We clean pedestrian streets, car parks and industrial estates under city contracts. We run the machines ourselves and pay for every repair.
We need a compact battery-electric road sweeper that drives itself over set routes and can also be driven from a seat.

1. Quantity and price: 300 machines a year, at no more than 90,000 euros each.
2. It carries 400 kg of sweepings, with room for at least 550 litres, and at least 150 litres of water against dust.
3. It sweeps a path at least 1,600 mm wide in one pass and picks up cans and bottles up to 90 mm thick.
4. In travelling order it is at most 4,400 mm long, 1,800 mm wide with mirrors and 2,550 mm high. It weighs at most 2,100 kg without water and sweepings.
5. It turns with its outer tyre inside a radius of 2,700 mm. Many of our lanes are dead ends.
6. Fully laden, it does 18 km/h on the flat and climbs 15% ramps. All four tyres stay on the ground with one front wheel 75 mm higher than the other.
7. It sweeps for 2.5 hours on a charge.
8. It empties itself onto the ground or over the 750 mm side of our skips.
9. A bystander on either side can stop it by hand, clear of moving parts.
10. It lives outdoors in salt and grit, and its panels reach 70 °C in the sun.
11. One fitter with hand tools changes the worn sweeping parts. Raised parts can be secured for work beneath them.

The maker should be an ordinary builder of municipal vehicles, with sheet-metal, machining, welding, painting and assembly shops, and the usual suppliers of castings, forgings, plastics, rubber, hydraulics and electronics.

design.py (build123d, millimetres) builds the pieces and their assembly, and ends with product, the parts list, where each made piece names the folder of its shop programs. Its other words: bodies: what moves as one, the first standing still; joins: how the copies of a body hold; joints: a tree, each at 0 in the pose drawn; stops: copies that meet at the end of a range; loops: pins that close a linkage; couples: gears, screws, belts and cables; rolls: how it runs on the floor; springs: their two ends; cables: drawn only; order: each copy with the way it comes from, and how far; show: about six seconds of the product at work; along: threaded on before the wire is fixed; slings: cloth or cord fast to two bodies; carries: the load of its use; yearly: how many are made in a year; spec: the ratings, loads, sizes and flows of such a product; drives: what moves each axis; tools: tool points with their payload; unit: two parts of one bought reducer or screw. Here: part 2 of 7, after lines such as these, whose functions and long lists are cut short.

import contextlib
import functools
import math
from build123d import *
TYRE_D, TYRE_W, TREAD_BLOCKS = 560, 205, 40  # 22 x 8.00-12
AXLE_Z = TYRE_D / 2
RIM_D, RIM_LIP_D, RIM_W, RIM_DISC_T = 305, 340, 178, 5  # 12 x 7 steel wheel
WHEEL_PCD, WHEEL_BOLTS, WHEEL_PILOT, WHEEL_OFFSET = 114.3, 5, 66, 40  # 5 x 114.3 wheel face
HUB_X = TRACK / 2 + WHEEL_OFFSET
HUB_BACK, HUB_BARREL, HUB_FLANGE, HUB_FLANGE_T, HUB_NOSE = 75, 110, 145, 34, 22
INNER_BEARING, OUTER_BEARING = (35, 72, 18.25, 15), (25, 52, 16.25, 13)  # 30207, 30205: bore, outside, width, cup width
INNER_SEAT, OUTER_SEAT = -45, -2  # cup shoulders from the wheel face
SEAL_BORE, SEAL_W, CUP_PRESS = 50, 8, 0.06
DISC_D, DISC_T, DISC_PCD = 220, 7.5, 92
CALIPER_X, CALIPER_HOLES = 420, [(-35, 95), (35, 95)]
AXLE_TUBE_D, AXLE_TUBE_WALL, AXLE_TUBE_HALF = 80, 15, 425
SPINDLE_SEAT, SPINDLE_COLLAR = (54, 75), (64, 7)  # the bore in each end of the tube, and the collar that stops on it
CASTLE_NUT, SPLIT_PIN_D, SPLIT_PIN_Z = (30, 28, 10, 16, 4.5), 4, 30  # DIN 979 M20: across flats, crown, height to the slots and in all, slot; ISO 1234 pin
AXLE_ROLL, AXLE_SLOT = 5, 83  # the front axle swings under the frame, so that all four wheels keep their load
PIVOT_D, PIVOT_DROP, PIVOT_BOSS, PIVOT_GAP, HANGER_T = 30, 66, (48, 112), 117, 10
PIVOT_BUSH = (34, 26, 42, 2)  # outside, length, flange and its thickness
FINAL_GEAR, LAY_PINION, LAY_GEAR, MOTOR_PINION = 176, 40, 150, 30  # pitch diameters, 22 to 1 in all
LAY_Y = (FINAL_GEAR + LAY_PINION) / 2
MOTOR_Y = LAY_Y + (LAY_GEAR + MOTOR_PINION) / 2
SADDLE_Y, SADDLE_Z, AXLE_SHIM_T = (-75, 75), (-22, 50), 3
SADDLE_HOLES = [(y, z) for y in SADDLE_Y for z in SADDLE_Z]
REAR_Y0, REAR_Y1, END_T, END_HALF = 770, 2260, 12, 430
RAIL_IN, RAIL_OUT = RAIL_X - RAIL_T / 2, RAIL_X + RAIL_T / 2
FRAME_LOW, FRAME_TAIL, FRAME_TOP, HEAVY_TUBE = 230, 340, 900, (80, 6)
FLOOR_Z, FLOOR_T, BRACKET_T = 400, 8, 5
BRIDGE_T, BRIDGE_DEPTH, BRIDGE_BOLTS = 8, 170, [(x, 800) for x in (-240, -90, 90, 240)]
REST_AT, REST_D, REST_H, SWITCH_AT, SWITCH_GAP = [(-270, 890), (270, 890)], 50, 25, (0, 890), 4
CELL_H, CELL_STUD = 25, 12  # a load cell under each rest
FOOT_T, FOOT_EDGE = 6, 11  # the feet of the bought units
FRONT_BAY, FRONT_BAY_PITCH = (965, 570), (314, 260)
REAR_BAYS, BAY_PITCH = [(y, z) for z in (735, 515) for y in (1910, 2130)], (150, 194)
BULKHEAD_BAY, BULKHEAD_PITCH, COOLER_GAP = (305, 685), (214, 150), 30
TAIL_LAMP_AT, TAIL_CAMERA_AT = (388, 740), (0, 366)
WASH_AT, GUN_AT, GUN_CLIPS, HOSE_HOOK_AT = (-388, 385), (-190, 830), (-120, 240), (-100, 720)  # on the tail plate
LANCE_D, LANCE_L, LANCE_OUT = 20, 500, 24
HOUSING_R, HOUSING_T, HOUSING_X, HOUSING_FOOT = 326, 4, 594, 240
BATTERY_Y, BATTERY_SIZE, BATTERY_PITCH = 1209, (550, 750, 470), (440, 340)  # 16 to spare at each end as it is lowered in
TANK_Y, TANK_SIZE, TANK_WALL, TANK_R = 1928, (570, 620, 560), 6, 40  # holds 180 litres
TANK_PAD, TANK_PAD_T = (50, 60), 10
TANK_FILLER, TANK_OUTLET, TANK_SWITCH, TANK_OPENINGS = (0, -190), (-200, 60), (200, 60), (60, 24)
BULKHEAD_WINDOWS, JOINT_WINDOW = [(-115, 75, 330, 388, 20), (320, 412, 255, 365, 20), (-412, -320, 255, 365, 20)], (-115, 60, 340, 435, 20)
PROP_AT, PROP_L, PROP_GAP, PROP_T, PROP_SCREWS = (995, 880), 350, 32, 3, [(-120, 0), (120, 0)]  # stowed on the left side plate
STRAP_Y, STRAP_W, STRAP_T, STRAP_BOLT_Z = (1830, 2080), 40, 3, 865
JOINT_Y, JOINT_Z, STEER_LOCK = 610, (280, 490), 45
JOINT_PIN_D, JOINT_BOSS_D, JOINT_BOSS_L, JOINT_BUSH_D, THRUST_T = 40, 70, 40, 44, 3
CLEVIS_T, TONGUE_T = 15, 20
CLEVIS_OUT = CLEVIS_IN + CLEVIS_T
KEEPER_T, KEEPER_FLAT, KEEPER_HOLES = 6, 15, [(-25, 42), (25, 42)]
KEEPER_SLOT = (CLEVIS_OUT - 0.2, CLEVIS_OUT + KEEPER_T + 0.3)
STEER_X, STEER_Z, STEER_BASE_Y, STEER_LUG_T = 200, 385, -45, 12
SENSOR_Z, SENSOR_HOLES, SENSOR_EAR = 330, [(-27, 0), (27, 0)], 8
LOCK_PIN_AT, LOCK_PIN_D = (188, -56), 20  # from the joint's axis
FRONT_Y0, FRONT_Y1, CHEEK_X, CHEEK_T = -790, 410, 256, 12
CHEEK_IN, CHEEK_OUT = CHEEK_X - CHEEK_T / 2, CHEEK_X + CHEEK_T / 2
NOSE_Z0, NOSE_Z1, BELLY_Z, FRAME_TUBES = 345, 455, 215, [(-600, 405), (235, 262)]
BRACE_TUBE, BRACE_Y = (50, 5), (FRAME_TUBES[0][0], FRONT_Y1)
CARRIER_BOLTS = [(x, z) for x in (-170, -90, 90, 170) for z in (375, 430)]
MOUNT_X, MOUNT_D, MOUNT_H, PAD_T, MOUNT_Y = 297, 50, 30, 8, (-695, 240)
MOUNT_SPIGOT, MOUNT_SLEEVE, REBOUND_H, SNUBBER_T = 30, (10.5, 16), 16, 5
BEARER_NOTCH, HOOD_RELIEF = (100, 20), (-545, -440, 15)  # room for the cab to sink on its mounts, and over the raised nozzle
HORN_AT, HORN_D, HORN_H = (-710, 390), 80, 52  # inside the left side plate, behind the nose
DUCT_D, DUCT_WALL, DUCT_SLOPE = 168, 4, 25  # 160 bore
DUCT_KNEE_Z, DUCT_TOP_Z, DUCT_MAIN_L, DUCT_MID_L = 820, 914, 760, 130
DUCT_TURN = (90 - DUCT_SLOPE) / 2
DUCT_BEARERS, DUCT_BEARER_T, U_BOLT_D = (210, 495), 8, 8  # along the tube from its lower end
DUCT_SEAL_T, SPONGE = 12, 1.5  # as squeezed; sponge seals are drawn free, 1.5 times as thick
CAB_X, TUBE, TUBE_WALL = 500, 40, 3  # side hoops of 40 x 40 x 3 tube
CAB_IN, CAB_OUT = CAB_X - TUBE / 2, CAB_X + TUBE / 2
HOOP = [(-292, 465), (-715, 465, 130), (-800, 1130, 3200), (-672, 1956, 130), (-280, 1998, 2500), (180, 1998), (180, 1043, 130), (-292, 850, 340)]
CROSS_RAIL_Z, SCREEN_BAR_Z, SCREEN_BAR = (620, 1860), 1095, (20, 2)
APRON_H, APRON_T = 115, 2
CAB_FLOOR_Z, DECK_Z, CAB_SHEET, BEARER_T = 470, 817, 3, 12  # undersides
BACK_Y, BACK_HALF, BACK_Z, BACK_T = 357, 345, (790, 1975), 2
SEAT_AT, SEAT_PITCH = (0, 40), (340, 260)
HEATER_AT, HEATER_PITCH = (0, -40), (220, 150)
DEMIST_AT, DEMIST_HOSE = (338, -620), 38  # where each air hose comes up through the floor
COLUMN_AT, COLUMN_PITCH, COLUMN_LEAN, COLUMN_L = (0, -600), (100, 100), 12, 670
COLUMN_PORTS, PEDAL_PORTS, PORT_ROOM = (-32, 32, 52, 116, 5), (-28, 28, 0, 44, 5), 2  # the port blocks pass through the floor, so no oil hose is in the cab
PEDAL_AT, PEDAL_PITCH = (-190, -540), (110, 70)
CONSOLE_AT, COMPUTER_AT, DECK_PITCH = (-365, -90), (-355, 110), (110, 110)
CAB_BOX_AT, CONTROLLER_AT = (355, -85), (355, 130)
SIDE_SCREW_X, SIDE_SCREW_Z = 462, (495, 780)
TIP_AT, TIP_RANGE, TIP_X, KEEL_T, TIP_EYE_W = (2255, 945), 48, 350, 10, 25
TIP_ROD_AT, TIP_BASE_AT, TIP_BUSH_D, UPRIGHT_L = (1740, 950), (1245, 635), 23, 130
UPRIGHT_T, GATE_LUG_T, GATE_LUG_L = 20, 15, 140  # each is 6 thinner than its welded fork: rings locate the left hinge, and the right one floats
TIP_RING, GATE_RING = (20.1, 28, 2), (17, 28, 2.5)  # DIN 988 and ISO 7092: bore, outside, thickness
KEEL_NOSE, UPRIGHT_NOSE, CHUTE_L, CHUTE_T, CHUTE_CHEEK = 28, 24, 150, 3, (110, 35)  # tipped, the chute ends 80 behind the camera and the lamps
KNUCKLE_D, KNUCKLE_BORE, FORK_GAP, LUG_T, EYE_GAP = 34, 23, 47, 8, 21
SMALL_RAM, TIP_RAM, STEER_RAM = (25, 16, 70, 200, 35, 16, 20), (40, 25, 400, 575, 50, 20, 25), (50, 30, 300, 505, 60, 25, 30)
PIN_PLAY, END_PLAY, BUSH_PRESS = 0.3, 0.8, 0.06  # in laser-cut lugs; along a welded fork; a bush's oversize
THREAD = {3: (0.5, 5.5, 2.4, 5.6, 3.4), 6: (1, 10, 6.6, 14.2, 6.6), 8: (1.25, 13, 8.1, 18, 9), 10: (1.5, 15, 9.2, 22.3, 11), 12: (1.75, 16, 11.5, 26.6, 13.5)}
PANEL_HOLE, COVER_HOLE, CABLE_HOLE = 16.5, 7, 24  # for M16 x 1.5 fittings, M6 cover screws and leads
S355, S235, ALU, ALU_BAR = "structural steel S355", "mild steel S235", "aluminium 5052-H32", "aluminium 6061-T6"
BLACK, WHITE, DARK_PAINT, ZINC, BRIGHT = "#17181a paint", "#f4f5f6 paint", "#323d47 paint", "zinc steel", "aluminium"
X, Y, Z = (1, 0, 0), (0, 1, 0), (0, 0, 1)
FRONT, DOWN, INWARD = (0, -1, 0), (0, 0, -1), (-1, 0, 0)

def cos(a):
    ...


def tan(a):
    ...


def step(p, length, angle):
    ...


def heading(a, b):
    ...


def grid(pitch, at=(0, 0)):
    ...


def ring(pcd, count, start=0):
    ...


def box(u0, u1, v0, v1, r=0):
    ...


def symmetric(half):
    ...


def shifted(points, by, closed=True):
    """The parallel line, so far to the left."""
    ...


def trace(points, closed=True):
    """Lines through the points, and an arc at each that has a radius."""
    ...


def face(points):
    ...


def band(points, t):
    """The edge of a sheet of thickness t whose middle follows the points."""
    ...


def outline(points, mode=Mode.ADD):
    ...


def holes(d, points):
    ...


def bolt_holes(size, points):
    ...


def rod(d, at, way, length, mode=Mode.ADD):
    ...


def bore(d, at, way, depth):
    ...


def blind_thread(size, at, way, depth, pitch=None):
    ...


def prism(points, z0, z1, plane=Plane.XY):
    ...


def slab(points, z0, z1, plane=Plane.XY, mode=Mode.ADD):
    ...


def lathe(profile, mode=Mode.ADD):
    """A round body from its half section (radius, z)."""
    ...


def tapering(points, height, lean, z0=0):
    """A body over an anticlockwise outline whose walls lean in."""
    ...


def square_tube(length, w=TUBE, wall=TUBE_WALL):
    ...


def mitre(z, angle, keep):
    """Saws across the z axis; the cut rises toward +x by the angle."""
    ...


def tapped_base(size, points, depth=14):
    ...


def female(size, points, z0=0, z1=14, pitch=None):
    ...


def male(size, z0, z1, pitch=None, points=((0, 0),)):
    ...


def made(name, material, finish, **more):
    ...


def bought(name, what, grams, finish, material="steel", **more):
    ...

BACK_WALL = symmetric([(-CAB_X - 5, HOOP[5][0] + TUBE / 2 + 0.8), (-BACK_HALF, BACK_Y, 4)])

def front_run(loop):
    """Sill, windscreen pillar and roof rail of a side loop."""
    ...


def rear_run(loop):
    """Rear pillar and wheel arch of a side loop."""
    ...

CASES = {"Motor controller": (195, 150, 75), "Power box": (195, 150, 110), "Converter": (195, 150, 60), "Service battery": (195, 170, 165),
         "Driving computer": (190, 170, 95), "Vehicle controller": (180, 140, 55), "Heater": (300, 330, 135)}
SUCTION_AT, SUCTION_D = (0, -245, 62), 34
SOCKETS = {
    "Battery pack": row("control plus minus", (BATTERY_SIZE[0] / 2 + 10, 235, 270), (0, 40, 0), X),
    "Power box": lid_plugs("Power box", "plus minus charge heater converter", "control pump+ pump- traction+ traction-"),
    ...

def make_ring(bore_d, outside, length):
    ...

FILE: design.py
@made("Tail plate", S355, BLACK)
def make_tail_plate():
    with BuildPart() as plate:
        with BuildSketch():
            outline(box(-END_HALF, END_HALF, FRAME_TAIL, FRAME_TOP, 10))
            bolt_holes(6, [(s * TAIL_LAMP_AT[0], TAIL_LAMP_AT[1] + z) for s in (1, -1) for z in (-70, 70)])
            holes(PANEL_HOLE, [TAIL_CAMERA_AT, (-WASH_AT[0], WASH_AT[1]), *[(s * TAIL_LAMP_AT[0], TAIL_LAMP_AT[1]) for s in (1, -1)]])
            holes(6, [(-x, GUN_AT[1]) for x in GUN_CLIPS])
            for x in (-200, 0, 200):
                outline(box(x - 70, x + 70, 430, 740, 40), Mode.SUBTRACT)  # the water level shows here
        extrude(amount=END_T / 2, both=True)
    return plate.part


@made("Rear floor", S355, BLACK)
def make_rear_floor():
    with BuildPart() as plate:
        with BuildSketch():
            outline(box(-RAIL_IN, RAIL_IN, REAR_Y0 + END_T, REAR_Y1 - END_T))
            bolt_holes(10, grid(BATTERY_PITCH, (0, BATTERY_Y)))
            holes(50, [(x, TANK_Y + y) for x, y in (TANK_OUTLET, TANK_SWITCH)])
        extrude(amount=FLOOR_T / 2, both=True)
    return plate.part


@made("Top tie", S355, BLACK)
def make_top_tie():
    with BuildPart() as plate:
        with BuildSketch():
            outline(box(-RAIL_IN, RAIL_IN, REAR_Y0 + END_T, 2 * BRIDGE_BOLTS[0][1] - REAR_Y0 - END_T))
            holes(10, BRIDGE_BOLTS)
        extrude(amount=END_T / 2, both=True)
    return plate.part


@made("Tank wall", S355, BLACK)
def make_tank_wall():
    with BuildPart() as plate:
        with BuildSketch():
            Rectangle(2 * RAIL_IN, 160)
        extrude(amount=LUG_T / 2, both=True)
    return plate.part


@made("Tank pad", "rubber EPDM", "black rubber")
def make_tank_pad():
    with BuildPart() as pad:
        with BuildSketch():
            RectangleRounded(*TANK_PAD, 8)
        extrude(amount=TANK_PAD_T / 2, both=True)
    return pad.part


@made("Duct bridge", S355, BLACK)
def make_duct_bridge():
    with BuildPart() as plate:
        with BuildSketch():
            outline(symmetric([(125, JOINT_Y - 125, 120), (125, REAR_Y0, 30), (RAIL_OUT, REAR_Y0, 10), (RAIL_OUT, REAR_Y0 + BRIDGE_DEPTH, 10)]))
            holes(DUCT_D + 6, [(0, JOINT_Y)])
            bolt_holes(10, BRIDGE_BOLTS + REST_AT)
            holes(PANEL_HOLE, [SWITCH_AT])
        extrude(amount=BRIDGE_T / 2, both=True)
    return plate.part


@made("Hopper rest", "acetal (POM)", "black plastic")
def make_hopper_rest():
    """The hopper's hard stop: it keeps the foot off the switch and the riser off the spigot."""
    r = REST_D / 2
    with BuildPart() as block:
        lathe([(0, 0), (r, 0), (r, REST_H - 2), (r - 2, REST_H), (0, REST_H)])
        blind_thread(10, (0, 0, 0), Z, CELL_STUD + 3)
    return block.part


@bought("Load cell", "compression load cell 5 kN, 15 kN safe, 50 x 25, M10 stud and tapped base, with CAN amplifier, 12 V, IP67", 330, "stainless steel", "stainless steel",
        threads=female(10, [(0, 0)]) + male(10, CELL_H, CELL_H + CELL_STUD))
def make_load_cell():
    """The hopper lies on the pair while it fills: they carry 0.8 kN when it is empty, and 2.8 kN at the payload."""
    with BuildPart() as cell:
        lathe([(0, 0), (REST_D / 2, 0), (REST_D / 2, CELL_H - 2, 1), (16, CELL_H - 2), (16, CELL_H), (5, CELL_H), (5, CELL_H + CELL_STUD), (0, CELL_H + CELL_STUD)])
        sockets("Load cell")
        tapped_base(10, [(0, 0)])
    return cell.part


@made("Wheel housing", S235, BLACK)
def make_wheel_housing():
    """Keeps the rear tyre's spray out of the bays."""
    r = HOUSING_R + HOUSING_T / 2
    with BuildPart() as housing:
        with BuildSketch():
            outline(band([(-r, HOUSING_FOOT - AXLE_Z), (-r, r, r), (r, r, r), (r, HOUSING_FOOT - AXLE_Z)], HOUSING_T))
        extrude(amount=HOUSING_X - RAIL_OUT)
    return housing.part


@made("Side tab", S355, BLACK)
def make_side_tab():
    with BuildPart() as tab:
        with BuildSketch():
            outline([(END_HALF - SIDE_SCREW_X + 0.7, -25), (16, -25, 8), (16, 25, 8), (END_HALF - SIDE_SCREW_X + 0.7, 25)])
            holes(6, [(0, 0)])
        extrude(amount=LUG_T / 2, both=True)
    return tab.part


@made("Joint clevis", S355, BLACK)
def make_joint_clevis():
    with BuildPart() as plate:
        with BuildSketch():
            outline(symmetric([(42, -55, 50), (140, REAR_Y0 - JOINT_Y)]))
            holes(JOINT_PIN_D, [(0, 0)])
            holes(8, KEEPER_HOLES)
        extrude(amount=CLEVIS_T / 2, both=True)
    return plate.part


def lug(reach, foot, nose, hole):
    """An eye whose foot lies so far along +y."""
    outline([(-foot / 2, reach), (-nose * 0.95, -nose, nose * 0.9), (nose * 0.95, -nose, nose * 0.9), (foot / 2, reach)])
    holes(hole, [(0, 0)])


@made("Steering arm", S355, BLACK)
def make_steering_arm():
    with BuildPart() as plate:
        with BuildSketch():
            lug(REAR_Y0 - JOINT_Y, 130, 32, STEER_RAM[5] + PIN_PLAY)
        extrude(amount=STEER_LUG_T / 2, both=True)
    return plate.part


@made("Tipping stub", S355, BLACK)
def make_tipping_stub():
    with BuildPart() as tube:
        square_tube(78, *HEAVY_TUBE)
    return tube.part


@made("Tipping lug", S355, BLACK)
def make_tipping_lug():
    with BuildPart() as plate:
        with BuildSketch():
            lug(32, 68, 22, TIP_RAM[5] + PIN_PLAY)
        extrude(amount=KEEL_T / 2, both=True)
    return plate.part


@made("Hinge upright", S355, BLACK)
def make_hinge_upright():
    """Stands on the tail plate's edge and runs forward on the gusset."""
    top, nose = FRAME_TOP - TIP_AT[1], UPRIGHT_NOSE
    with BuildPart() as plate:
        with BuildSketch():
            outline([(-UPRIGHT_L, top), (REAR_Y1 - TIP_AT[0], top), (nose, -10, 20), (nose, nose, nose - 1), (-20, nose, 26), (-UPRIGHT_L, top + 12)])
            holes(TIP_BUSH_D, [(0, 0)])
        extrude(amount=UPRIGHT_T / 2, both=True)
    return plate.part


@bought("Hopper hinge ring", "support ring DIN 988 S 20 x 28 x 2, stainless A2", 5, "stainless steel", "stainless steel")
def make_hopper_hinge_ring():
    return make_ring(*TIP_RING)


@made("Hinge gusset", S355, BLACK)
def make_hinge_gusset():
    """Ties the corner of side plate and tail plate, and takes the tipping cylinder's thrust in its own plane."""
    out, back, front = TIP_X + TIP_EYE_W, REAR_Y1 - END_T, TIP_AT[0] - UPRIGHT_L - 15
    with BuildPart() as plate:
        with BuildSketch():
            outline([(RAIL_OUT, front), (out, front, 10), (out, back), (RAIL_OUT + 10, back), (RAIL_OUT, back - 10)])
        extrude(amount=END_T / 2, both=True)
    return plate.part


# ======== Articulation
@made("Joint tongue", S355, BLACK)
def make_joint_tongue():
    horn = (REAR_Y0 - JOINT_Y - 0.05) / cos(STEER_LOCK)  # the horns meet the bulkhead at full lock
    with BuildPart() as plate:
        with BuildSketch():
            outline(symmetric([(CHEEK_IN, FRONT_Y1 - JOINT_Y), (CHEEK_IN, horn - CHEEK_IN), (222, horn - 222), (150, -55, 30), (42, 60, 55)]))
            holes(JOINT_BOSS_D + 0.3, [(0, 0)])
            holes(LOCK_PIN_D + 1, [(s * LOCK_PIN_AT[0], LOCK_PIN_AT[1]) for s in (1, -1)])
        extrude(amount=TONGUE_T / 2, both=True)
    return plate.part


@made("Lock lug", S355, BLACK)
def make_lock_lug():
    with BuildPart() as plate:
        with BuildSketch():
            lug(REAR_Y0 - JOINT_Y - LOCK_PIN_AT[1], 80, 22, LOCK_PIN_D + 1)
        extrude(amount=END_T / 2, both=True)
    return plate.part


@bought("Lock pin", "drop pin 20 x 65 with a knob, hardened", 240, ZINC)
def make_lock_pin():
    """Stowed in the tongue's left hole; for service it goes through the lug and the right hole, and blocks the articulation."""
    r = LOCK_PIN_D / 2
    with BuildPart() as part:
        lathe([(0, -65), (r - 3, -65), (r, -58), (r, 0), (15, 0), (15, 5), (7, 8), (7, 24), (15, 27), (15, 35, 3), (0, 35)])
    return part.part


@made("Joint boss", S355, BLACK)
def make_joint_boss(bore_d=JOINT_BUSH_D):
    r, out, half = bore_d / 2, JOINT_BOSS_D / 2, JOINT_BOSS_L / 2
    with BuildPart() as boss:
        lathe([(r, -half), (out, -half), (out, half - 1), (out - 1, half), (JOINT_BUSH_D / 2 + 0.5, half), (r, half - 1 - JOINT_BUSH_D + bore_d)])
    return boss.part


@made("Joint pin", "alloy steel 42CrMo4", "ground steel")
def make_joint_pin(slotted=True):
    """The keeper lies in its slot, so it turns with the rear frame; the thread in its tip takes the sensor's magnet or a puller."""
    r, top = JOINT_PIN_D / 2 - 0.02, KEEPER_SLOT[1] + 6
    with BuildPart() as part:
        lathe([(0, -CLEVIS_OUT), (r - 1, -CLEVIS_OUT), (r, 2 - CLEVIS_OUT), (r, top - 1), (r - 1, top), (0, top)])
        if slotted:
            slab(box(-r, r, KEEPER_FLAT, r + 1), *KEEPER_SLOT, mode=Mode.SUBTRACT)
            blind_thread(6, (0, 0, -CLEVIS_OUT), Z, 12)
    return part.part


@made("Keeper plate", S355, ZINC)
def make_keeper_plate():
    with BuildPart() as plate:
        with BuildSketch():
            outline(box(-42, 42, KEEPER_FLAT + 0.2, 58, 5))
            bolt_holes(8, KEEPER_HOLES)
        extrude(amount=KEEPER_T / 2, both=True)
    return plate.part


@bought("Sensor magnet", "position magnet for the angle sensor, M6 stud with locking patch, air gap 1 to 5", 12, "black plastic", "aluminium", threads=male(6, 0, -9))
def make_sensor_magnet():
    with BuildPart() as magnet:
        lathe([(0, -9), (3, -9), (3, 0), (10, 0), (10, 6, 1), (0, 6)])
    return magnet.part


@made("Thrust washer", "phosphor bronze", "bronze")
def make_thrust_washer():
    with BuildPart() as washer:
        with BuildSketch():
            Circle(JOINT_BOSS_D / 2)
            holes(JOINT_PIN_D + 0.5, [(0, 0)])
        extrude(amount=THRUST_T / 2, both=True)
    return washer.part


@bought("Angle sensor", "contactless angle sensor, two channels, CAN, 12 V", 90, "black plastic", "PBT-GF30")
def make_angle_sensor():
    with BuildPart() as sensor:
        slab(box(-35, 35, -12, 12, 8), 0, SENSOR_EAR)
        rod(34, (0, 0, -7), Z, 25)
        for p in SENSOR_HOLES:
            bore(THREAD[6][4], (*p, 0), Z, SENSOR_EAR)
    return sensor.part


# ======== Front frame
@made("Front side plate", S355, BLACK)
def make_front_side_plate():
    y0, (notch, deep), (relief0, relief1, high) = FRONT_Y0 + END_T, BEARER_NOTCH, HOOD_RELIEF
    stop = AXLE_Z - PIVOT_DROP + CHEEK_OUT * tan(AXLE_ROLL) + (PIVOT_DROP + AXLE_TUBE_D / 2) / cos(AXLE_ROLL)  # the slot guides the axle, and its end stops the swing
    with BuildPart() as plate:
        with BuildSketch():
            outline([(y0, NOSE_Z0), (-330, NOSE_Z0, 120), (-130, BELLY_Z, 80), (FRONT_Y1, BELLY_Z), (FRONT_Y1, 690, 20), (330, 790, 20), (150, 790, 60), (-120, 630, 80), (-215, NOSE_Z1, 60), (y0, NOSE_Z1)])
            outline(box(-AXLE_SLOT / 2, AXLE_SLOT / 2, BELLY_Z - AXLE_SLOT, stop, AXLE_SLOT / 2), Mode.SUBTRACT)
            outline(box(MOUNT_Y[0] - notch / 2, MOUNT_Y[0] + notch / 2, NOSE_Z1 - deep, NOSE_Z1 + deep, 15), Mode.SUBTRACT)
            outline(box(relief0, relief1, NOSE_Z0 - high, NOSE_Z0 + high, high), Mode.SUBTRACT)
            outline(box(120, 330, 470, 600, 40), Mode.SUBTRACT)
            bolt_holes(8, [HORN_AT])
        extrude(amount=CHEEK_T / 2, both=True)
    return plate.part


@bought("Horn", "electronic horn 12 V 20 W, 110 dB(A), with moving-off and reversing tones, M8 tapped base, IP67", 320, BLACK, threads=female(8, [(0, 0)]))
def make_horn():
    r = HORN_D / 2
    with BuildPart() as horn:
        lathe([(0, 0), (26, 0), (26, 28), (r, 32), (r, HORN_H, 3), (r - 6, HORN_H), (14, HORN_H - 12), (10, HORN_H - 4, 3), (0, HORN_H - 4)])
        sockets("Horn")
        tapped_base(8, [(0, 0)])
    return horn.part


@made("Nose plate", S355, BLACK)
def make_nose_plate():
    with BuildPart() as plate:
        with BuildSketch():
            outline(box(-CHEEK_OUT - 10, CHEEK_OUT + 10, NOSE_Z0, NOSE_Z1, 5))
            holes(12, CARRIER_BOLTS)
        extrude(amount=END_T / 2, both=True)
    return plate.part


@made("Joint plate", S355, BLACK)
def make_joint_plate():
    with BuildPart() as plate:
        with BuildSketch():
            outline(box(-CHEEK_IN, CHEEK_IN, BELLY_Z, 640))
            holes(215, [(0, 650)])
            for window in (JOINT_WINDOW, (100, 238, STEER_Z - 45, STEER_Z + 50, 20)):  # loom and hoses, steering cylinder
                outline(box(*window), Mode.SUBTRACT)
        extrude(amount=END_T / 2, both=True)
    return plate.part


@made("Frame tube", S355, BLACK)
def make_frame_tube():
    with BuildPart() as tube:
        square_tube(2 * CHEEK_IN, *HEAVY_TUBE)
    return tube.part


@made("Sensor arm", S355, BLACK)
def make_sensor_arm():
    with BuildPart() as plate:
        with BuildSketch():
            outline(symmetric([(45, FRONT_Y1 - JOINT_Y), (40, 28, 15)]))
            holes(34.6, [(0, 0)])
            holes(6, SENSOR_HOLES)
        extrude(amount=LUG_T / 2, both=True)
    return plate.part


@made("Steering anchor", S355, BLACK)
def make_steering_anchor():
    with BuildPart() as plate:
        with BuildSketch():
            outline([(CHEEK_IN - STEER_X, -110), (CHEEK_IN - STEER_X, 40), (30, 26, 10), (-30, 26, 25), (-30, -35, 25)])
            holes(STEER_RAM[5] + PIN_PLAY, [(0, 0)])
        extrude(amount=STEER_LUG_T / 2, both=True)
    return plate.part


@made("Steering brace", S355, BLACK)
def make_steering_brace():
    """Lies outside the side plate, its walls in line with the anchors, and carries their moment to the front tube and the joint plate: about 60 MPa with the cylinder stalled."""
    with BuildPart() as tube:
        square_tube(BRACE_Y[1] - BRACE_Y[0], *BRACE_TUBE)
    return tube.part


@made("Mount pad", S355, BLACK)
def make_mount_pad():
    with BuildPart() as plate:
        with BuildSketch():
            outline([(CHEEK_OUT - MOUNT_X, -55), (30, -30, 15), (30, 30, 15), (CHEEK_OUT - MOUNT_X, 55)])
            holes(MOUNT_SPIGOT, [(0, 0)])
        extrude(amount=PAD_T / 2, both=True)
    return plate.part


@made("Duct bearer", S355, BLACK)
def make_duct_bearer():
    with BuildPart() as plate:
        with BuildSketch():
            Rectangle(2 * CHEEK_IN, 50)
            bolt_holes(8, [(s * (DUCT_D + U_BOLT_D) / 2, 0) for s in (1, -1)])
        extrude(amount=DUCT_BEARER_T / 2, both=True)
    return plate.part


@made("Axle tube", S355, BLACK)
def make_axle_tube():
    out, raw, seat, deep, length = AXLE_TUBE_D / 2, AXLE_TUBE_D / 2 - AXLE_TUBE_WALL, SPINDLE_SEAT[0] / 2, SPINDLE_SEAT[1], 2 * AXLE_TUBE_HALF
    end = [(raw, deep), (seat, deep), (seat, 1), (seat + 1, 0), (out, 0)]
    with BuildPart() as tube:
        lathe(end + [(r, length - z) for r, z in reversed(end)])
    return tube.part


@made("Axle hanger", S355, BLACK)
def make_axle_hanger():
    """A pair lie along the tube's flanks and carry the boss below it."""
    with BuildPart() as plate:
        with BuildSketch():
            outline(symmetric([(36, -38, 40), (150, PIVOT_DROP - 20, 10), (150, PIVOT_DROP)]))
            holes(PIVOT_BOSS[0] + 0.2, [(0, 0)])
        extrude(amount=HANGER_T / 2, both=True)
    return plate.part


@made("Axle boss", S355, BLACK)
def make_axle_boss(bore_d=PIVOT_BUSH[0]):
    r, out, half, mouth = bore_d / 2, PIVOT_BOSS[0] / 2 - 0.05, PIVOT_BOSS[1] / 2, PIVOT_BUSH[0] / 2 + 0.5
    with BuildPart() as boss:
        lathe([(r, -half), (out, -half), (out, half - 1), (out - 1, half), (mouth, half), (r, half - mouth + r)])
    return boss.part


@bought("Axle bush", "flanged wrapped composite bush 30 x 34 x 26, flange 42 x 2", 45, "bronze", "steel, bronze, PTFE")
def make_axle_bush():
    outside, length, flange, t = PIVOT_BUSH
    r, out = PIVOT_D / 2, (outside + BUSH_PRESS) / 2
    with BuildPart() as bush:
        lathe([(r, t - length), (out, t - length), (out, 0), (flange / 2, 0), (flange / 2, t), (r, t)])
    return bush.part


@made("Axle bearer", S355, BLACK)
def make_axle_bearer():
    """One ahead of the axle and one behind it; they carry its pin."""
    with BuildPart() as plate:
        with BuildSketch():
            outline(symmetric([(35, -36, 40), (CHEEK_IN - 40, 12, 40), (CHEEK_IN, 12), (CHEEK_IN, 106)]))
            holes(PIVOT_D, [(0, 0)])
        extrude(amount=END_T / 2, both=True)
    return plate.part


@made("Caliper plate", S355, BLACK)
def make_caliper_plate():
    with BuildPart() as plate:
        with BuildSketch():
            outline(symmetric([(56, -56, 54), (56, 112, 15)]))
            holes(AXLE_TUBE_D + 0.3, [(0, 0)])
            bolt_holes(10, CALIPER_HOLES)
        extrude(amount=END_T / 2, both=True)
    return plate.part


@made("Spindle", S355, "steel")
def make_spindle():
    inner, outer, seat = INNER_BEARING[0] / 2 - 0.01, OUTER_BEARING[0] / 2 - 0.01, INNER_SEAT - INNER_BEARING[2]
    nut, stop, spigot, collar = OUTER_SEAT + OUTER_BEARING[2] - 1, AXLE_TUBE_HALF - HUB_X, SPINDLE_SEAT[0] / 2 - 0.03, SPINDLE_COLLAR[0] / 2
    end, neck = stop - SPINDLE_SEAT[1] + 3, stop + SPINDLE_COLLAR[1]
    with BuildPart() as spindle:
        lathe([(0, end), (spigot - 1, end), (spigot, end + 1), (spigot, stop), (collar, stop), (collar, neck), (SEAL_BORE / 2, neck + collar - SEAL_BORE / 2),
               (SEAL_BORE / 2, seat - 1.5), (SEAL_BORE / 2 - 1, seat), (inner, seat), (inner, INNER_SEAT + 1),
               (outer, OUTER_SEAT - 6), (outer, nut - 1), (outer - 0.5, nut), (10, nut), (10, 38), (8.5, 39.5), (0, 39.5)])
        bore(SPLIT_PIN_D, (0, -10, SPLIT_PIN_Z), Y, 20)
    return spindle.part


@bought("Spindle nut", "thin castle nut M20 x 1.5, DIN 979", 50, ZINC, threads=female(20, [(0, 0)], 0, CASTLE_NUT[3], 1.5))
def make_spindle_nut():
    flats, crown, body, high, slot = CASTLE_NUT
    with BuildPart() as nut:
        with BuildSketch():
            RegularPolygon(flats / 2, 6, major_radius=False)
        extrude(amount=body)
        rod(crown, (0, 0, 0), Z, high)
        with BuildSketch(Plane.XY.offset(body)):
            with PolarLocations(0, 3):
                Rectangle(slot, flats)
        extrude(amount=high, mode=Mode.SUBTRACT)
        bore(20, (0, 0, 0), Z, high)
    return nut.part


@bought("Split pin", "split pin ISO 1234, 4 x 36, zinc-plated steel", 4, ZINC, "mild steel", set=True)
def make_split_pin():
    """Half-round wire, along z through the nut's crown; its legs are bent apart once it is in."""
    r, crown, eye = 0.45 * SPLIT_PIN_D, CASTLE_NUT[1] / 2, 7.1
    with BuildPart() as part:
        for s in SIDES:
            with BuildSketch(Plane.XY.offset(crown + 2)):
                Circle(r)
                outline(box(s * 0.04, -s * r, -r, r), Mode.SUBTRACT)
            sweep(path=Plane.XZ * trace([(0, crown + 2), (0, -crown - 2.5, 2 * r), step((0, -crown - 2.5), 6, s * 60 - 90)], False))
        rod(eye, (0, -r, crown + 4), Y, 2 * r)
        bore(eye - 2 * r, (0, -r, crown + 4), Y, 2 * r)
    return part.part


@made("Front hub", "steel C45", "blackened steel")
def make_front_hub():
    big, small, pilot, flange, barrel = (INNER_BEARING[1] - CUP_PRESS) / 2, (OUTER_BEARING[1] - CUP_PRESS) / 2, WHEEL_PILOT / 2, HUB_FLANGE / 2, HUB_BARREL / 2
    with BuildPart() as hub:
        lathe([(big + 0.5, -HUB_BACK), (barrel - 1, -HUB_BACK), (barrel, 1 - HUB_BACK), (barrel, -HUB_FLANGE_T), (flange, -HUB_FLANGE_T), (flange, -1), (flange - 1, 0), (pilot, 0), (pilot, HUB_NOSE - 1),
               (pilot - 1, HUB_NOSE), (small + 0.5, HUB_NOSE), (small, HUB_NOSE - 1), (small, OUTER_SEAT), (small - 3, OUTER_SEAT), (small - 3, -20), (big - 4, -30), (big - 4, INNER_SEAT), (big, INNER_SEAT), (big, 1 - HUB_BACK)])
        for p in ring(WHEEL_PCD, WHEEL_BOLTS):
            blind_thread(12, (*p, 0), DOWN, 24)
        for p in ring(DISC_PCD, WHEEL_BOLTS, 36):
            blind_thread(8, (*p, -HUB_BACK), Z, 15)
    return hub.part


@made("Brake disc", "stainless steel 420", "steel")
def make_brake_disc(t=DISC_T):
    with BuildPart() as disc:
        with BuildSketch():
            Circle(DISC_D / 2)
            holes(64, [(0, 0)])
            bolt_holes(8, ring(DISC_PCD, WHEEL_BOLTS, 36))
        extrude(amount=t / 2, both=True)
    return disc.part


@bought("Brake caliper", "hydraulic brake caliper for a 220 x 7.5 disc", 1900, "grey paint", threads=female(10, CALIPER_HOLES))
def make_brake_caliper():
    slot = HUB_X - HUB_BACK - DISC_T - CALIPER_X
    with BuildPart() as caliper:
        slab(symmetric([(50, 74, 8), (50, 116, 8), (25, 128, 30)]), 0, slot + DISC_T + 18)
        bore(DISC_D + 4, (0, 0, slot - 0.3), Z, DISC_T + 0.6)
        tapped_base(10, CALIPER_HOLES)
    return caliper.part


def cup(size):
    _, outside, _, width = size
    with BuildPart() as part:
        lathe([(outside / 2 - 6, 0), (outside / 2, 0, 1), (outside / 2, width), (outside / 2 - 6 + width * tan(14), width)])
    return part.part


def cone(size):
    """The inner ring; its rollers are drawn as one band."""
    bore_d, outside, width, cup_w = size
    race = outside / 2 - 6.05
    with BuildPart() as part:
        lathe([(bore_d / 2, 1.25), (race - 2, 1.25), (race + 2 * tan(14), 2), (race + cup_w * tan(14), cup_w), (bore_d / 2 + 7, cup_w + 0.5), (bore_d / 2 + 7, width), (bore_d / 2, width, 1)])
    return part.part


@bought("Inner bearing cup", "wheel bearing 30207, tapered rollers, 35 x 72 x 18.25", 106, "ground steel")
def make_inner_bearing_cup():
    return cup(INNER_BEARING)


@bought("Inner bearing cone", "wheel bearing 30207, tapered rollers, 35 x 72 x 18.25", 214, "ground steel")
def make_inner_bearing_cone():
    return cone(INNER_BEARING)


@bought("Outer bearing cup", "wheel bearing 30205, tapered rollers, 25 x 52 x 16.25", 50, "ground steel")
def make_outer_bearing_cup():
    return cup(OUTER_BEARING)


@bought("Outer bearing cone", "wheel bearing 30205, tapered rollers, 25 x 52 x 16.25", 100, "ground steel")
def make_outer_bearing_cone():
    return cone(OUTER_BEARING)


@bought("Hub seal", "rotary shaft seal 50 x 72 x 8, type A, nbr", 34, "black rubber", "rubber NBR")
def make_hub_seal():
    r, out = SEAL_BORE / 2 - 0.5, INNER_BEARING[1] / 2 + 0.15
    with BuildPart() as seal:
        lathe([(r + 2, 0), (out, 0), (out, SEAL_W), (out - 2, SEAL_W), (out - 2, 2), (r + 4, 2), (r + 3, 7), (r, 6), (r, 5)])
    return seal.part


@bought("Hub cap", "drawn steel grease cap for a 52 bore, 0.8 thick", 40, ZINC, flexible=True)
def make_hub_cap():
    r = OUTER_BEARING[1] / 2 + 0.15
    with BuildPart() as cap:
        lathe([(r - 0.8, -6), (r - 0.4, -6), (r, -5), (r, 0), (r + 3, 0), (r + 3, 0.8), (r, 0.8), (r - 2, 20, 6), (0, 22), (0, 21.2), (r - 2.7, 19.3, 5.2), (r - 0.8, 0.8)])
    return cap.part


WHEEL = "road wheel 12 x 7, 5 x 114.3, with tubeless 12-ply tyre 22 x 8.00-12, 1000 kg at 25 km/h"


@bought("Rim", WHEEL, 7500, "#101112 paint")
def make_rim():
    seat, lip, half, face_z = RIM_D / 2, RIM_LIP_D / 2, RIM_W / 2, WHEEL_OFFSET + RIM_DISC_T / 2
    with BuildPart() as rim:
        lathe([(lip, -half), (seat, -half), (seat, 25 - half), (seat - 12, 40 - half), (seat - 12, half - 40), (seat, half - 25), (seat, half), (lip, half), (lip, half + 8, 3), (seat - 3, half + 4, 4),
               (seat - 3, half - 24), (seat - 15, half - 39), (seat - 15, 39 - half), (seat - 3, 24 - half), (seat - 3, -half - 4, 4), (lip, -half - 8, 3)])
        lathe(band([(WHEEL_PILOT / 2 + 0.2, face_z), (76, face_z, 6), (92, 70, 10), (seat - 12, face_z + 4)], RIM_DISC_T))
        for p in ring(WHEEL_PCD, WHEEL_BOLTS):
            bore(THREAD[12][4], (*p, 30), Z, 30)
        for p in ring(228, 10):
            bore(32, (*p, 30), Z, 60)
    return rim.part


@bought("Tyre", WHEEL, 11500, "#2b2c2e rubber", "rubber")
def make_tyre():
    r, half, seat, lip, bead = TYRE_D / 2, TYRE_W / 2, RIM_D / 2, RIM_LIP_D / 2, RIM_W / 2
    with BuildPart() as tyre:
        wall = [(seat, bead - 14), (seat, bead), (lip + 1, bead), (lip + 22, half, 40), (r - 38, half, 60), (r - 7, half - 10, 14)]
        inside = [(r - 20, half - 22, 25), (lip + 20, half - 10, 30)]
        lathe([*wall, *[(p[0], -p[1], *p[2:]) for p in reversed(wall)], *[(p[0], -p[1], p[2]) for p in reversed(inside)], *inside])
        for k, (z0, z1) in enumerate([(-88, -56), (-51, -21), (-16, 16), (21, 51), (56, 88)]):  # five rows of blocks
            pitch = 360 / TREAD_BLOCKS
            top = r - 2 * (k in (0, 4))
            teeth = [step((0, 0), radius, (n + k / 2 + a) * pitch) for n in range(TREAD_BLOCKS) for radius, a in ((r - 14, -0.46), (top, -0.38), (top, 0.38))]
            add(prism(teeth, z0, z1) - Solid.make_cylinder(r - 17, TYRE_W, Plane.XY.offset(-half)))
    return tyre.part


# ======== Drive axle, bought complete. Its x is the vehicle's, its y runs rearward.
AXLE = "rear drive axle with 22:1 helical reducer, differential and drum brakes, 2000 kg"  # it carries 1650 laden and 1850 while the hopper tips
MOTOR = "permanent-magnet traction motor 80 V 6.5 kW from 1630 to 4500 rpm, 38 Nm rated, 65 Nm peak, with encoder and spring-applied parking brake"
MOTOR_HOLES = [(MOTOR_Y + y, z) for y, z in ring(210, 4, 45)]
SADDLE_X = RAIL_IN - AXLE_SHIM_T


def x_threads(size, points, x0, x1):
    return [{"male": False, "d": size, "pitch": THREAD[size][0], "from": [x0, *p], "to": [x1, *p]} for p in points]

@bought("Axle housing", AXLE, 60000, BLACK, "cast iron", threads=[t for s in (1, -1) for t in x_threads(12, SADDLE_HOLES, s * SADDLE_X, s * (SADDLE_X - 20))] + x_threads(10, MOTOR_HOLES, -30, -14))
def make_axle_housing():
    with BuildPart() as housing:
        rod(80, (-450, 0, 0), X, 900)
        slab(box(-105, MOTOR_Y + 105, -105, 105, 60), -30, 130, Plane.YZ)
        for s in (1, -1):
            slab(box(-95, 95, -45, 70, 12), *sorted((s * SADDLE_X, s * (SADDLE_X - 20))), Plane.YZ)
            rod(200, (s * 440, 0, 0), (s, 0, 0), 10)
            for p in SADDLE_HOLES:
                bore(12, (s * SADDLE_X, *p), (-s, 0, 0), 20)
            bore(56, (s * 400, 0, 0), (s, 0, 0), 20.2)  # wheel bearing
        slab(box(-95, MOTOR_Y + 40, -95, 95, 60), -12, 120, Plane.YZ, Mode.SUBTRACT)
        bore(32.1, (-450, 0, 0), X, 900)
        bore(20.1, (-22, LAY_Y, 0), X, 148)
        bore(MOTOR_PINION + 0.1, (-30, MOTOR_Y, 0), X, 20)
        bore(20.1, (0, MOTOR_Y, 0), X, 126)
        for p in MOTOR_HOLES:
            bore(10, (-30, *p), X, 16)
    return housing.part


@made("Axle shim", S235, ZINC)
def make_axle_shim():
    """Goes between saddle and side plate once the axle is in; it is picked from 1 to 5 thick to suit the welded frame."""
    with BuildPart() as shim:
        with BuildSketch():
            outline(box(-20, 20, SADDLE_Z[0] - 35, SADDLE_Z[1] + 20, 5))
            bolt_holes(12, [(0, z) for z in SADDLE_Z])
        extrude(amount=AXLE_SHIM_T / 2, both=True)
    return shim.part


@bought("Half shaft", AXLE, 7500, "grey paint", threads=female(12, ring(WHEEL_PCD, WHEEL_BOLTS), 0, -24))
def make_half_shaft():
    """With its brake drum; the wheel face lies on z = 0."""
    with BuildPart() as shaft:
        lathe([(0, 75 - HUB_X), (16, 75 - HUB_X), (16, 400.1 - HUB_X), (27.9, 400.1 - HUB_X), (27.9, 420.1 - HUB_X), (16, 420.1 - HUB_X), (16, -26), (88, -26), (88, -80), (98, -80), (98, -8), (HUB_FLANGE / 2, 0),
               (WHEEL_PILOT / 2, 0), (WHEEL_PILOT / 2, HUB_NOSE), (24, HUB_NOSE), (22, 42, 6), (0, 44)])
        for p in ring(WHEEL_PCD, WHEEL_BOLTS):
            bore(12, (*p, 0), DOWN, 24)
    return shaft.part


@bought("Differential", AXLE, 9000, "steel")
def make_differential():
    with BuildPart() as carrier:
        rod(FINAL_GEAR - 0.2, (20, 0, 0), X, 30)
        rod(100, (50, 0, 0), X, 69.9)
        rod(44, (-11.9, 0, 0), X, 32)
        rod(32, (-74.9, 0, 0), X, 64)
        bore(32.1, (74.9, 0, 0), X, 50)
    return carrier.part


@bought("Layshaft", AXLE, 3600, "steel")
def make_layshaft():
    with BuildPart() as shaft:
        rod(20, (-21.9, 0, 0), X, 147.8)
        rod(LAY_GEAR - 0.2, (-8, 0, 0), X, 24)
        rod(LAY_PINION - 0.2, (16, 0, 0), X, 38)
    return shaft.part


@bought("Input pinion", AXLE, 250, "steel")
def make_input_pinion():
    with BuildPart() as pinion:
        rod(MOTOR_PINION, (-29.9, 0, 0), X, 48)
        rod(20, (0, 0, 0), X, 125.9)
        slab(box(-8, 8, -8, 8), -30, -5, Plane.YZ, Mode.SUBTRACT)  # splined socket
    return pinion.part


@bought("Traction motor", MOTOR, 31000, "#b9bcc0 paint", "aluminium")
def make_traction_motor():
    """The flange lies on z = 0, the shaft points down."""
    with BuildPart() as motor:
        slab(box(-95, 95, -95, 95, 18), 0, 12)
        lathe([(0, 0), (90, 0), (90, 180, 8), (60, 180), (60, 222, 6), (0, 222)])
        slab(box(60, 112, -45, 45, 6), 70, 150)  # terminal box
        sockets("Traction motor")
        bore(25.1, (0, 0, 0), Z, 200)
        bore(106, (0, 0, 29.9), Z, 130.2)
        for p in ring(210, 4, 45):
            bore(THREAD[10][4], (*p, 0), Z, 12)
    return motor.part


@bought("Traction rotor", MOTOR, 10000, "steel")
def make_traction_rotor():
    with BuildPart() as rotor:
        rod(25, (0, 0, 0), Z, 199)
        rod(105, (0, 0, 30), Z, 130)
        slab(box(-7.95, 7.95, -7.95, 7.95), -22, 0)
    return rotor.part


# ======== Supply, hydraulics and water. Each unit stands on z = 0.
PANEL_THREAD = male(16, 0, -20, 1.5)
TANK_PLUG = [(11, -12), (13.5, -7), (12.5, -6.5), (12.5, 0), (18, 0), (18, 4)]  # barb, neck and flange


def sockets(name):
    """The keyed plugs and hose fittings of a unit."""
    for at, way in SOCKETS[name].values():
        rod(20, at, -Vector(way), 12)


def feet(pitch):
    """Two straps under a unit; their ends stand out, so that its bolts go in from its own side."""
    for x, y in grid(pitch):
        xs, ys = (sorted((0, x)), (y, y)) if pitch[0] > pitch[1] else ((x, x), sorted((0, y)))
        slab(box(xs[0] - FOOT_EDGE, xs[1] + FOOT_EDGE, ys[0] - FOOT_EDGE, ys[1] + FOOT_EDGE, 5), 0, FOOT_T)
        bore(THREAD[8][4], (x, y, 0), Z, FOOT_T)


def cased(name, fins=0):
    """A sealed case with a lid seam, cooling fins and keyed plugs on its lid."""
    l, w, h = CASES[name]
    slab(box(-l / 2, l / 2, -w / 2, w / 2, 10), 0, h - 12)
    slab(box(2 - l / 2, l / 2 - 2, 2 - w / 2, w / 2 - 2, 9), h - 12, h)
    if fins:
        add([prism(box(x - 2, x + 2, 0, w / 2 - 12), h, h + 14) for x in [(k - (fins - 1) / 2) * (l - 40) / fins for k in range(fins)]])
    sockets(name)


@bought("Battery pack", "lithium NMC pack 80 V 405.6 Ah in a steel case, with management board, thermistors, fuse, contactor and four M12 lifting points", 270000, "#3a3f45 paint",
        threads=female(10, grid(BATTERY_PITCH), 0, 20) + female(12, grid(BATTERY_PITCH), BATTERY_SIZE[2], BATTERY_SIZE[2] - 20))
def make_battery_pack():
    w, l, h = BATTERY_SIZE
    with BuildPart() as pack:
        slab(box(-w / 2, w / 2, -l / 2, l / 2, 15), 0, h - 20)
        slab(box(8 - w / 2, w / 2 - 8, 8 - l / 2, l / 2 - 8, 15), h - 20, h)
        sockets("Battery pack")
        tapped_base(10, grid(BATTERY_PITCH), 20)
        for p in grid(BATTERY_PITCH):
            bore(12, (*p, h), DOWN, 20)
    return pack.part


@bought("Pump set", "motor pump 80 V 7.5 kW, 12 kW for five minutes, with a triple gear pump, 16 + 13 + 13 l/min, and a 150 bar relief valve on each section", 57000, "#2d4f7c paint")
def make_pump_set():
    with BuildPart() as unit:
        slab(box(-95, 95, -150, 150, 10), 0, 30)
        rod(190, (0, -120, 115), Y, 350)
        rod(120, (0, 230, 115), Y, 30)
        slab(box(-45, 45, -300, -120, 15), 70, 160)
        rod(SUCTION_D + 6, SUCTION_AT, Z, 12)
        slab(box(80, 132, 40, 140, 5), 80, 150)
        sockets("Pump set")
        feet(FRONT_BAY_PITCH)
    return unit.part


@bought("Oil tank", "hydraulic oil tank 30 l, filled, with return filter, breather, level and temperature switch", 39000, "#b9bcc0 paint", "aluminium")
def make_oil_tank():
    with BuildPart() as tank:
        slab(box(-145, 145, -190, 270, 20), 0, 235)
        rod(90, (-60, 270, 110), Y, 45)
        rod(50, (70, 270, 110), Y, 35)
        slab(box(-30, 30, -275, -190, 10), 70, 130)  # sump with strainer
        rod(SUCTION_D + 6, SUCTION_AT, Z, 12)
        sockets("Oil tank")
        feet(FRONT_BAY_PITCH)
    return tank.part


@bought("Motor controller", "AC motor controller 80 V 250 A, CAN", 3800, "#b9bcc0 paint", "aluminium")
def make_motor_controller():
    with BuildPart() as unit:
        cased("Motor controller", 9)
        feet(BAY_PITCH)
    return unit.part


@bought("Power box", "power distribution box 80 V 300 A with main contactor, fuses and insulation monitor", 5500, "black plastic", "PA6-GF30 V0")
def make_power_box():
    with BuildPart() as unit:
        cased("Power box")
        feet(BAY_PITCH)
    return unit.part


@bought("Converter", "isolated DC-DC converter 80 V to 13.8 V 75 A", 3200, "#b9bcc0 paint", "aluminium")
def make_converter():
    with BuildPart() as unit:
        cased("Converter", 12)
        feet(BAY_PITCH)
    return unit.part


@bought("Service battery", "sealed lead battery 12 V 38 Ah in a bolt-on tray, with fuses and the relays of spray pump and cooler fan", 13500, "black plastic", "PP")
def make_service_battery():
    with BuildPart() as unit:
        cased("Service battery")
        feet(BAY_PITCH)
    return unit.part


def valve_bank(name, l, w, count):
    slab(box(-l / 2, l / 2, -w / 2, w / 2, 3), 0, 60)
    for k in range(count):
        y = (k - (count - 1) / 2) * w / count
        slab(box(18 - l / 2, 58 - l / 2, y - 16, y + 16, 3), 60, 95)
        rod(28, (-l / 2, y, 78), X, 76)  # the two coils
    sockets(name)


@bought("Main valve block", "solenoid valve manifold 12 V for tipping, gate, fan and washer, with flow regulators and unloading valve; at rest the tipping lines drain to the tank", 14000, "#c9ccd0 paint", "aluminium")
def make_main_valve_block():
    with BuildPart() as unit:
        valve_bank("Main valve block", 180, 160, 4)
        feet(BAY_PITCH)
    return unit.part


def water_pump(name, d):
    slab(box(-90, 90, -70, 70, 10), 0, 16)
    rod(d, (-90, 0, 12 + d / 2), X, 125)
    slab(box(35, 90, -d / 2, d / 2, 15), 14, 14 + d)
    sockets(name)
    feet(BAY_PITCH)


@bought("Spray pump", "diaphragm water pump 12 V 60 W, 7 l/min, with strainer and pressure switch", 2200, "black plastic", "PP")
def make_spray_pump():
    with BuildPart() as unit:
        water_pump("Spray pump", 80)
    return unit.part


@bought("Wash pump", "oil-driven pressure washer pump 100 bar, 10 l/min, with a coupling for the wash gun", 7500, "#2d4f7c paint", "aluminium")
def make_wash_pump():
    with BuildPart() as unit:
        water_pump("Wash pump", 110)
    return unit.part


@bought("Wash coupling", "pressure washer coupling M22, 250 bar, with bulkhead stem M16 x 1.5", 110, "brass", "brass", threads=PANEL_THREAD)
def make_wash_coupling():
    with BuildPart() as coupling:
        panel_fitting(32, 28)
        sockets("Wash coupling")
        bore(8, (0, 0, -20), Z, 34)
    return coupling.part


@bought("Wash gun", "pressure washer gun with a 500 lance and fan nozzle, 150 bar", 950, "black plastic", "PA6-GF30")
def make_wash_gun():
    """The lance lies along x, and the grip hangs down."""
    with BuildPart() as gun:
        slab([(10, 18, 6), (-115, 18, 20), (-125, -135, 10), (-45, -135, 15), (-25, -22, 10), (10, -18, 6)], -15, 15, Plane.XZ)
        slab([(-42, -28, 6), (-82, -28, 6), (-88, -122, 6), (-56, -122, 6)], -15, 15, Plane.XZ, Mode.SUBTRACT)
        rod(LANCE_D, (0, 0, 0), X, LANCE_L)
        rod(28, (LANCE_L, 0, 0), INWARD, 35)
        sockets("Wash gun")
    return gun.part


@bought("Gun clip", "rubber tool clip for a 20 mm shaft, with a steel bush for an M6 screw", 30, "black rubber", "rubber EPDM")
def make_gun_clip():
    with BuildPart() as clip:
        with BuildSketch(Plane.YZ):
            outline(box(-17, 17, 0, LANCE_OUT + 12, 4))
            holes(LANCE_D - 0.6, [(0, LANCE_OUT)])
            outline(symmetric([(7.5, 6), (7.5, LANCE_OUT + 8), (11, LANCE_OUT + 13)]), Mode.SUBTRACT)
        extrude(amount=12, both=True)
        bore(THREAD[6][4], (0, 0, 0), Z, 6)
    return clip.part


@made("Hose hook", S355, BLACK)
def make_hose_hook():
    with BuildPart() as plate:
        with BuildSketch():
            outline([(0, -30), (66, -14, 10), (66, 28, 5), (54, 28, 5), (54, 0, 5), (0, 0)])
        extrude(amount=LUG_T / 2, both=True)
    return plate.part


@bought("Oil cooler", "oil cooler 3 kW with fan 12 V 60 W, on 30 mm stand-off feet", 5000, BLACK, "aluminium")
def make_oil_cooler():
    """The fan draws air in all round the gap behind the core, through its slots, and blows it forward."""
    front = COOLER_GAP + 45
    with BuildPart() as unit:
        slab(box(-95, 95, -95, 95, 6), COOLER_GAP, front)
        for k in range(-5, 6):
            slab(box(14 * k - 5, 14 * k + 5, -75, 75), COOLER_GAP, front, mode=Mode.SUBTRACT)  # the fins between the tubes are left out
        lathe(box(78, 85, front, front + 22))  # fan ring
        rod(60, (0, 0, front), Z, 22)
        for x, y in grid((184, BULKHEAD_PITCH[1])):
            slab(box(x - 3, x + 3, y - FOOT_EDGE, y + FOOT_EDGE), 0, COOLER_GAP)
        sockets("Oil cooler")
        feet(BULKHEAD_PITCH)
    return unit.part


def tank_body(inset):
    """Two halves that lean in from the parting at half height."""
    w, l, h = TANK_SIZE
    with BuildPart() as half:
        add(tapering(box(inset - w / 2, w / 2 - inset, inset - l / 2, l / 2 - inset, TANK_R + 10 - inset), h / 2 - inset, 1))
        fillet(half.edges().group_by(Axis.Z)[-1], TANK_R - inset)
        mirror(about=Plane.XY)
    return half.part


@made("Water tank", "HDPE", "#e8e6dc plastic")
def make_water_tank():
    with BuildPart() as tank:
        add(tank_body(0))
        add(tank_body(TANK_WALL), mode=Mode.SUBTRACT)
        bore(TANK_OPENINGS[0], (*TANK_FILLER, 0), Z, TANK_SIZE[2])
        for p in (TANK_OUTLET, TANK_SWITCH):
            bore(TANK_OPENINGS[1], (*p, 0), DOWN, TANK_SIZE[2])
    return tank.part


@bought("Filler cap", "vented push-in tank cap 60, EPDM", 70, "blue plastic", "rubber EPDM")
def make_filler_cap():
    with BuildPart() as cap:
        lathe([(0, -14), (29, -14), (32.5, -7), (31, -6.5), (31, 0), (42, 0), (42, 12, 4), (0, 14)])
    return cap.part


@bought("Tank outlet", "push-in tank outlet 24 with hose tail, EPDM", 40, "black rubber", "rubber EPDM")
def make_tank_outlet():
    with BuildPart() as outlet:
        lathe([(6, -12), *TANK_PLUG, (8, 4), (8, 24), (6, 24)])
    return outlet.part


@bought("Level switch", "push-in float switch 24, 12 V, with EPDM seal", 35, "black rubber", "rubber EPDM")
def make_level_switch():
    """Its stem and the 3 mm seal round it are drawn as one"""
    with BuildPart() as switch:
        lathe([(0, -60), (10, -60), (10, -12), *TANK_PLUG, (6, 4), (6, 24), (0, 24)])
    return switch.part


@bought("Water inlet", "hose coupling with check valve and cap, bulkhead stem M16 x 1.5", 80, "brass", "brass", threads=PANEL_THREAD)
def make_water_inlet():
    with BuildPart() as inlet:
        panel_fitting(36, 10)
        bore(10, (0, 0, -20), Z, 26)
    return inlet.part


@made("Tank strap", S235, ZINC)
def make_tank_strap():
    x, top = RAIL_OUT + STRAP_T / 2, FLOOR_Z + TANK_SIZE[2] + STRAP_T / 2 - STRAP_BOLT_Z
    with BuildPart() as strap:
        with BuildSketch():
            outline(band([(-x, -16), (-x, top, 6), (x, top, 6), (x, -16)], STRAP_T))
        extrude(amount=STRAP_W / 2, both=True)
        bore(THREAD[8][4], (-x - 5, 0, 0), X, 2 * x + 10)
    return strap.part


@made("Hopper prop", S235, "#c0281e paint")
def make_hopper_prop():
    """For service it is laid over a tipping cylinder's rod, between gland and eye."""
    near, far, web = PROP_T / 2, PROP_GAP + 1.5 * PROP_T, -54
    with BuildPart() as channel:
        with BuildSketch(Plane.YZ):
            outline(band([(16, near), (web, near, 1.5 * PROP_T), (web, far, 1.5 * PROP_T), (web + 32, far)], PROP_T))
        extrude(amount=PROP_L / 2, both=True)
        for p in PROP_SCREWS:
            bore(THREAD[8][4], (*p, 0), Z, PROP_T)
    return channel.part


@bought("Thumb screw", "knurled thumb screw M8 x 12, DIN 464, with locking patch", 50, ZINC, threads=male(8, -2.5, -12))
def make_thumb_screw():
    with BuildPart() as screw:
        lathe([(0, -12), (4, -12), (4, 0), (8, 0), (8, 12), (15, 12), (15, 18, 1), (0, 18)])
    return screw.part


def panel_fitting(head_d, head_h, stem=20):
    """A head on z = 0 and an M16 x 1.5 stem below it."""
    lathe([(0, -stem), (8, -stem), (8, 0), (head_d / 2, 0), (head_d / 2, head_h, min(head_h / 2, 5)), (0, head_h)])


@bought("Hopper switch", "inductive proximity switch M16, 12 V, 8 mm range on any metal", 60, "nickel", "brass", threads=PANEL_THREAD)
def make_hopper_switch():
    with BuildPart() as switch:
        panel_fitting(22, CELL_H + REST_H - SWITCH_GAP)
    return switch.part


@bought("Camera", "wide-angle camera 12 V, M16 stem", 90, "black plastic", "aluminium", threads=PANEL_THREAD)
def make_camera():
    with BuildPart() as camera:
        panel_fitting(38, 26)
        rod(20, (0, 0, 26), Z, 6)
    return camera.part


@bought("Tail lamp", "LED tail, stop and turn lamp 12 V 8 W", 350, "red plastic", "PC", threads=female(6, [(0, -70), (0, 70)], 0, 12))
def make_tail_lamp():
    with BuildPart() as lamp:
        slab(box(-40, 40, -105, 105, 20), 0, 28)
        fillet(lamp.edges().group_by(Axis.Z)[-1], 8)
        tapped_base(6, [(0, -70), (0, 70)], 12)
    return lamp.part


# ======== Suction line
def duct_length(length, start, end):
    """Tube along z, mitred so that its +x side is the inside of the bend."""
    with BuildPart() as tube:
        lathe(box(DUCT_D / 2 - DUCT_WALL, DUCT_D / 2, -100, length + 100))
        mitre(0, start, Keep.TOP)
        mitre(length, -end, Keep.BOTTOM)
    return tube.part


@made("Suction tube", ALU_BAR, BRIGHT)
def make_suction_tube():
    return duct_length(DUCT_MAIN_L, 0, DUCT_TURN / 2)


@made("Suction knee", ALU_BAR, BRIGHT)
def make_suction_knee():
    return duct_length(DUCT_MID_L, DUCT_TURN / 2, DUCT_TURN / 2)


@made("Suction spigot", ALU_BAR, BRIGHT)
def make_suction_spigot():
    return duct_length(DUCT_TOP_Z - DUCT_KNEE_Z, DUCT_TURN / 2, 0)


@made("Duct seal", "foam", "black foam")
def make_duct_seal():
    """Closed-cell EPDM sponge: the spigot swivels in it, and the hopper's riser comes down on it."""
    with BuildPart() as seal:
        with BuildSketch():
            Circle(112)
            holes(DUCT_D - 4, [(0, 0)])
        extrude(amount=SPONGE * DUCT_SEAL_T)
    return seal.part


U_BOLT_LEGS = [(s * (DUCT_D + U_BOLT_D) / 2, 0) for s in (1, -1)]


@bought("U-bolt", "U-bolt M8 for 168 tube", 190, ZINC, threads=male(8, DUCT_D / 2 + 22, DUCT_D / 2 - 10, points=U_BOLT_LEGS))
def make_u_bolt():
    r = (DUCT_D + U_BOLT_D) / 2
    with BuildPart() as bolt:
        Torus(r, U_BOLT_D / 2, rotation=(90, 0, 0))
        split(bisect_by=Plane.XY, keep=Keep.BOTTOM)
        for p in U_BOLT_LEGS:
            rod(U_BOLT_D, (*p, 0), Z, DUCT_D / 2 + 22)
    return bolt.part


# ======== Cab. Side pieces are drawn as seen from the left.
def bent_tube(points, w, h, wall):
    """Square tube along a flat path, w deep in its plane."""
    path = trace(points, False)
    start = Plane((*points[0][:2], 0), x_dir=(*step((0, 0), 1, heading(*points[:2]) + 90), 0), z_dir=(*step((0, 0), 1, heading(*points[:2])), 0))
    with BuildPart() as tube:
        with BuildSketch(start):
            RectangleRounded(w, h, wall + 1)
            RectangleRounded(w - 2 * wall, h - 2 * wall, 1, mode=Mode.SUBTRACT)
        sweep(path=path)
    return tube.part


@made("Cab hoop", S235, WHITE)
def make_cab_hoop():
    return bent_tube(front_run(HOOP), TUBE, TUBE, TUBE_WALL)


@made("Cab post", S235, WHITE)
def make_cab_post():
    return bent_tube(rear_run(HOOP), TUBE, TUBE, TUBE_WALL)


@made("Cross rail", S235, WHITE)
def make_cross_rail():
    with BuildPart() as tube:
        square_tube(2 * CAB_IN)
    return tube.part


@made("Screen bar", S235, WHITE)
def make_screen_bar():
    """Runs from pillar to pillar behind the windscreen."""
    with BuildPart() as tube:
        rod(SCREEN_BAR[0], (0, 0, 0), Z, 2 * CAB_IN)
        bore(SCREEN_BAR[0] - 2 * SCREEN_BAR[1], (0, 0, 0), Z, 2 * CAB_IN)
    return tube.part


@made("Front apron", S235, WHITE)
def make_front_apron():
    """Covers the toe board under the windscreen."""
    with BuildPart() as plate:
        with BuildSketch():
            outline(box(-CAB_IN, CAB_IN, -APRON_H, 0, 4))
        extrude(amount=APRON_T / 2, both=True)
    return plate.part


FLOOR_LINE = [(-748, 598), (-732, CAB_FLOOR_Z + CAB_SHEET / 2, 5.5), (-292, CAB_FLOOR_Z + CAB_SHEET / 2, 5.5), (-235, DECK_Z + CAB_SHEET / 2, 5.5), (BACK_Y - BACK_T / 2 - 0.3, DECK_Z + CAB_SHEET / 2)]
CAB_MOUNTS = [[(s * MOUNT_X, y) for s in (1, -1)] for y in MOUNT_Y]
FLOOR_HOLE, FLOOR_CABLE_HOLES, DECK_CABLE_HOLE = 50, [(s * x, y) for x, y in ((400, -620), DEMIST_AT) for s in (1, -1)], (200, 315)


@made("Cab floor", S235, BLACK)
def make_cab_floor():
    """Toe board, floor, seat riser and seat deck in one sheet."""
    inside = shifted(BACK_WALL, -BACK_T / 2 - 0.3, False)
    with BuildPart() as floor:
        with BuildSketch(Plane.YZ):
            outline(band(FLOOR_LINE, CAB_SHEET))
        extrude(amount=CAB_IN, both=True)
        for s in (1, -1):
            slab([(s * inside[0][0], inside[0][1]), (s * inside[1][0], inside[1][1]), (s * inside[1][0], BACK_Y + 5), (s * inside[0][0], BACK_Y + 5)], DECK_Z - 5, DECK_Z + 10, mode=Mode.SUBTRACT)
        with BuildSketch(Plane.XY.offset(CAB_FLOOR_Z)):
            for d, points in ((11, CAB_MOUNTS[0]), (9, grid(COLUMN_PITCH, COLUMN_AT) + grid(PEDAL_PITCH, PEDAL_AT)), (FLOOR_HOLE, FLOOR_CABLE_HOLES)):
                with Locations(*points):
                    Circle(d / 2)
            for at, ports in ((COLUMN_AT, COLUMN_PORTS), (PEDAL_AT, PEDAL_PORTS)):
                add(Pos(*at) * face(shifted(box(*ports), -PORT_ROOM)))
        extrude(amount=CAB_SHEET, mode=Mode.SUBTRACT)
        with BuildSketch(Plane.XY.offset(DECK_Z)):
            units = [p for at in (CONSOLE_AT, COMPUTER_AT, CONTROLLER_AT) for p in grid(DECK_PITCH, at)] + grid(BULKHEAD_PITCH, CAB_BOX_AT)
            for d, points in ((11, CAB_MOUNTS[1]), (9, units + grid(SEAT_PITCH, SEAT_AT) + grid(HEATER_PITCH, HEATER_AT)), (FLOOR_HOLE, [DECK_CABLE_HOLE])):
                with Locations(*points):
                    Circle(d / 2)
            with Locations(*[(HEATER_AT[0], HEATER_AT[1] + s * 125) for s in (1, -1)]):
                SlotOverall(220, 45)  # the cab's air returns to the heater here
        extrude(amount=CAB_SHEET, mode=Mode.SUBTRACT)
    return floor.part
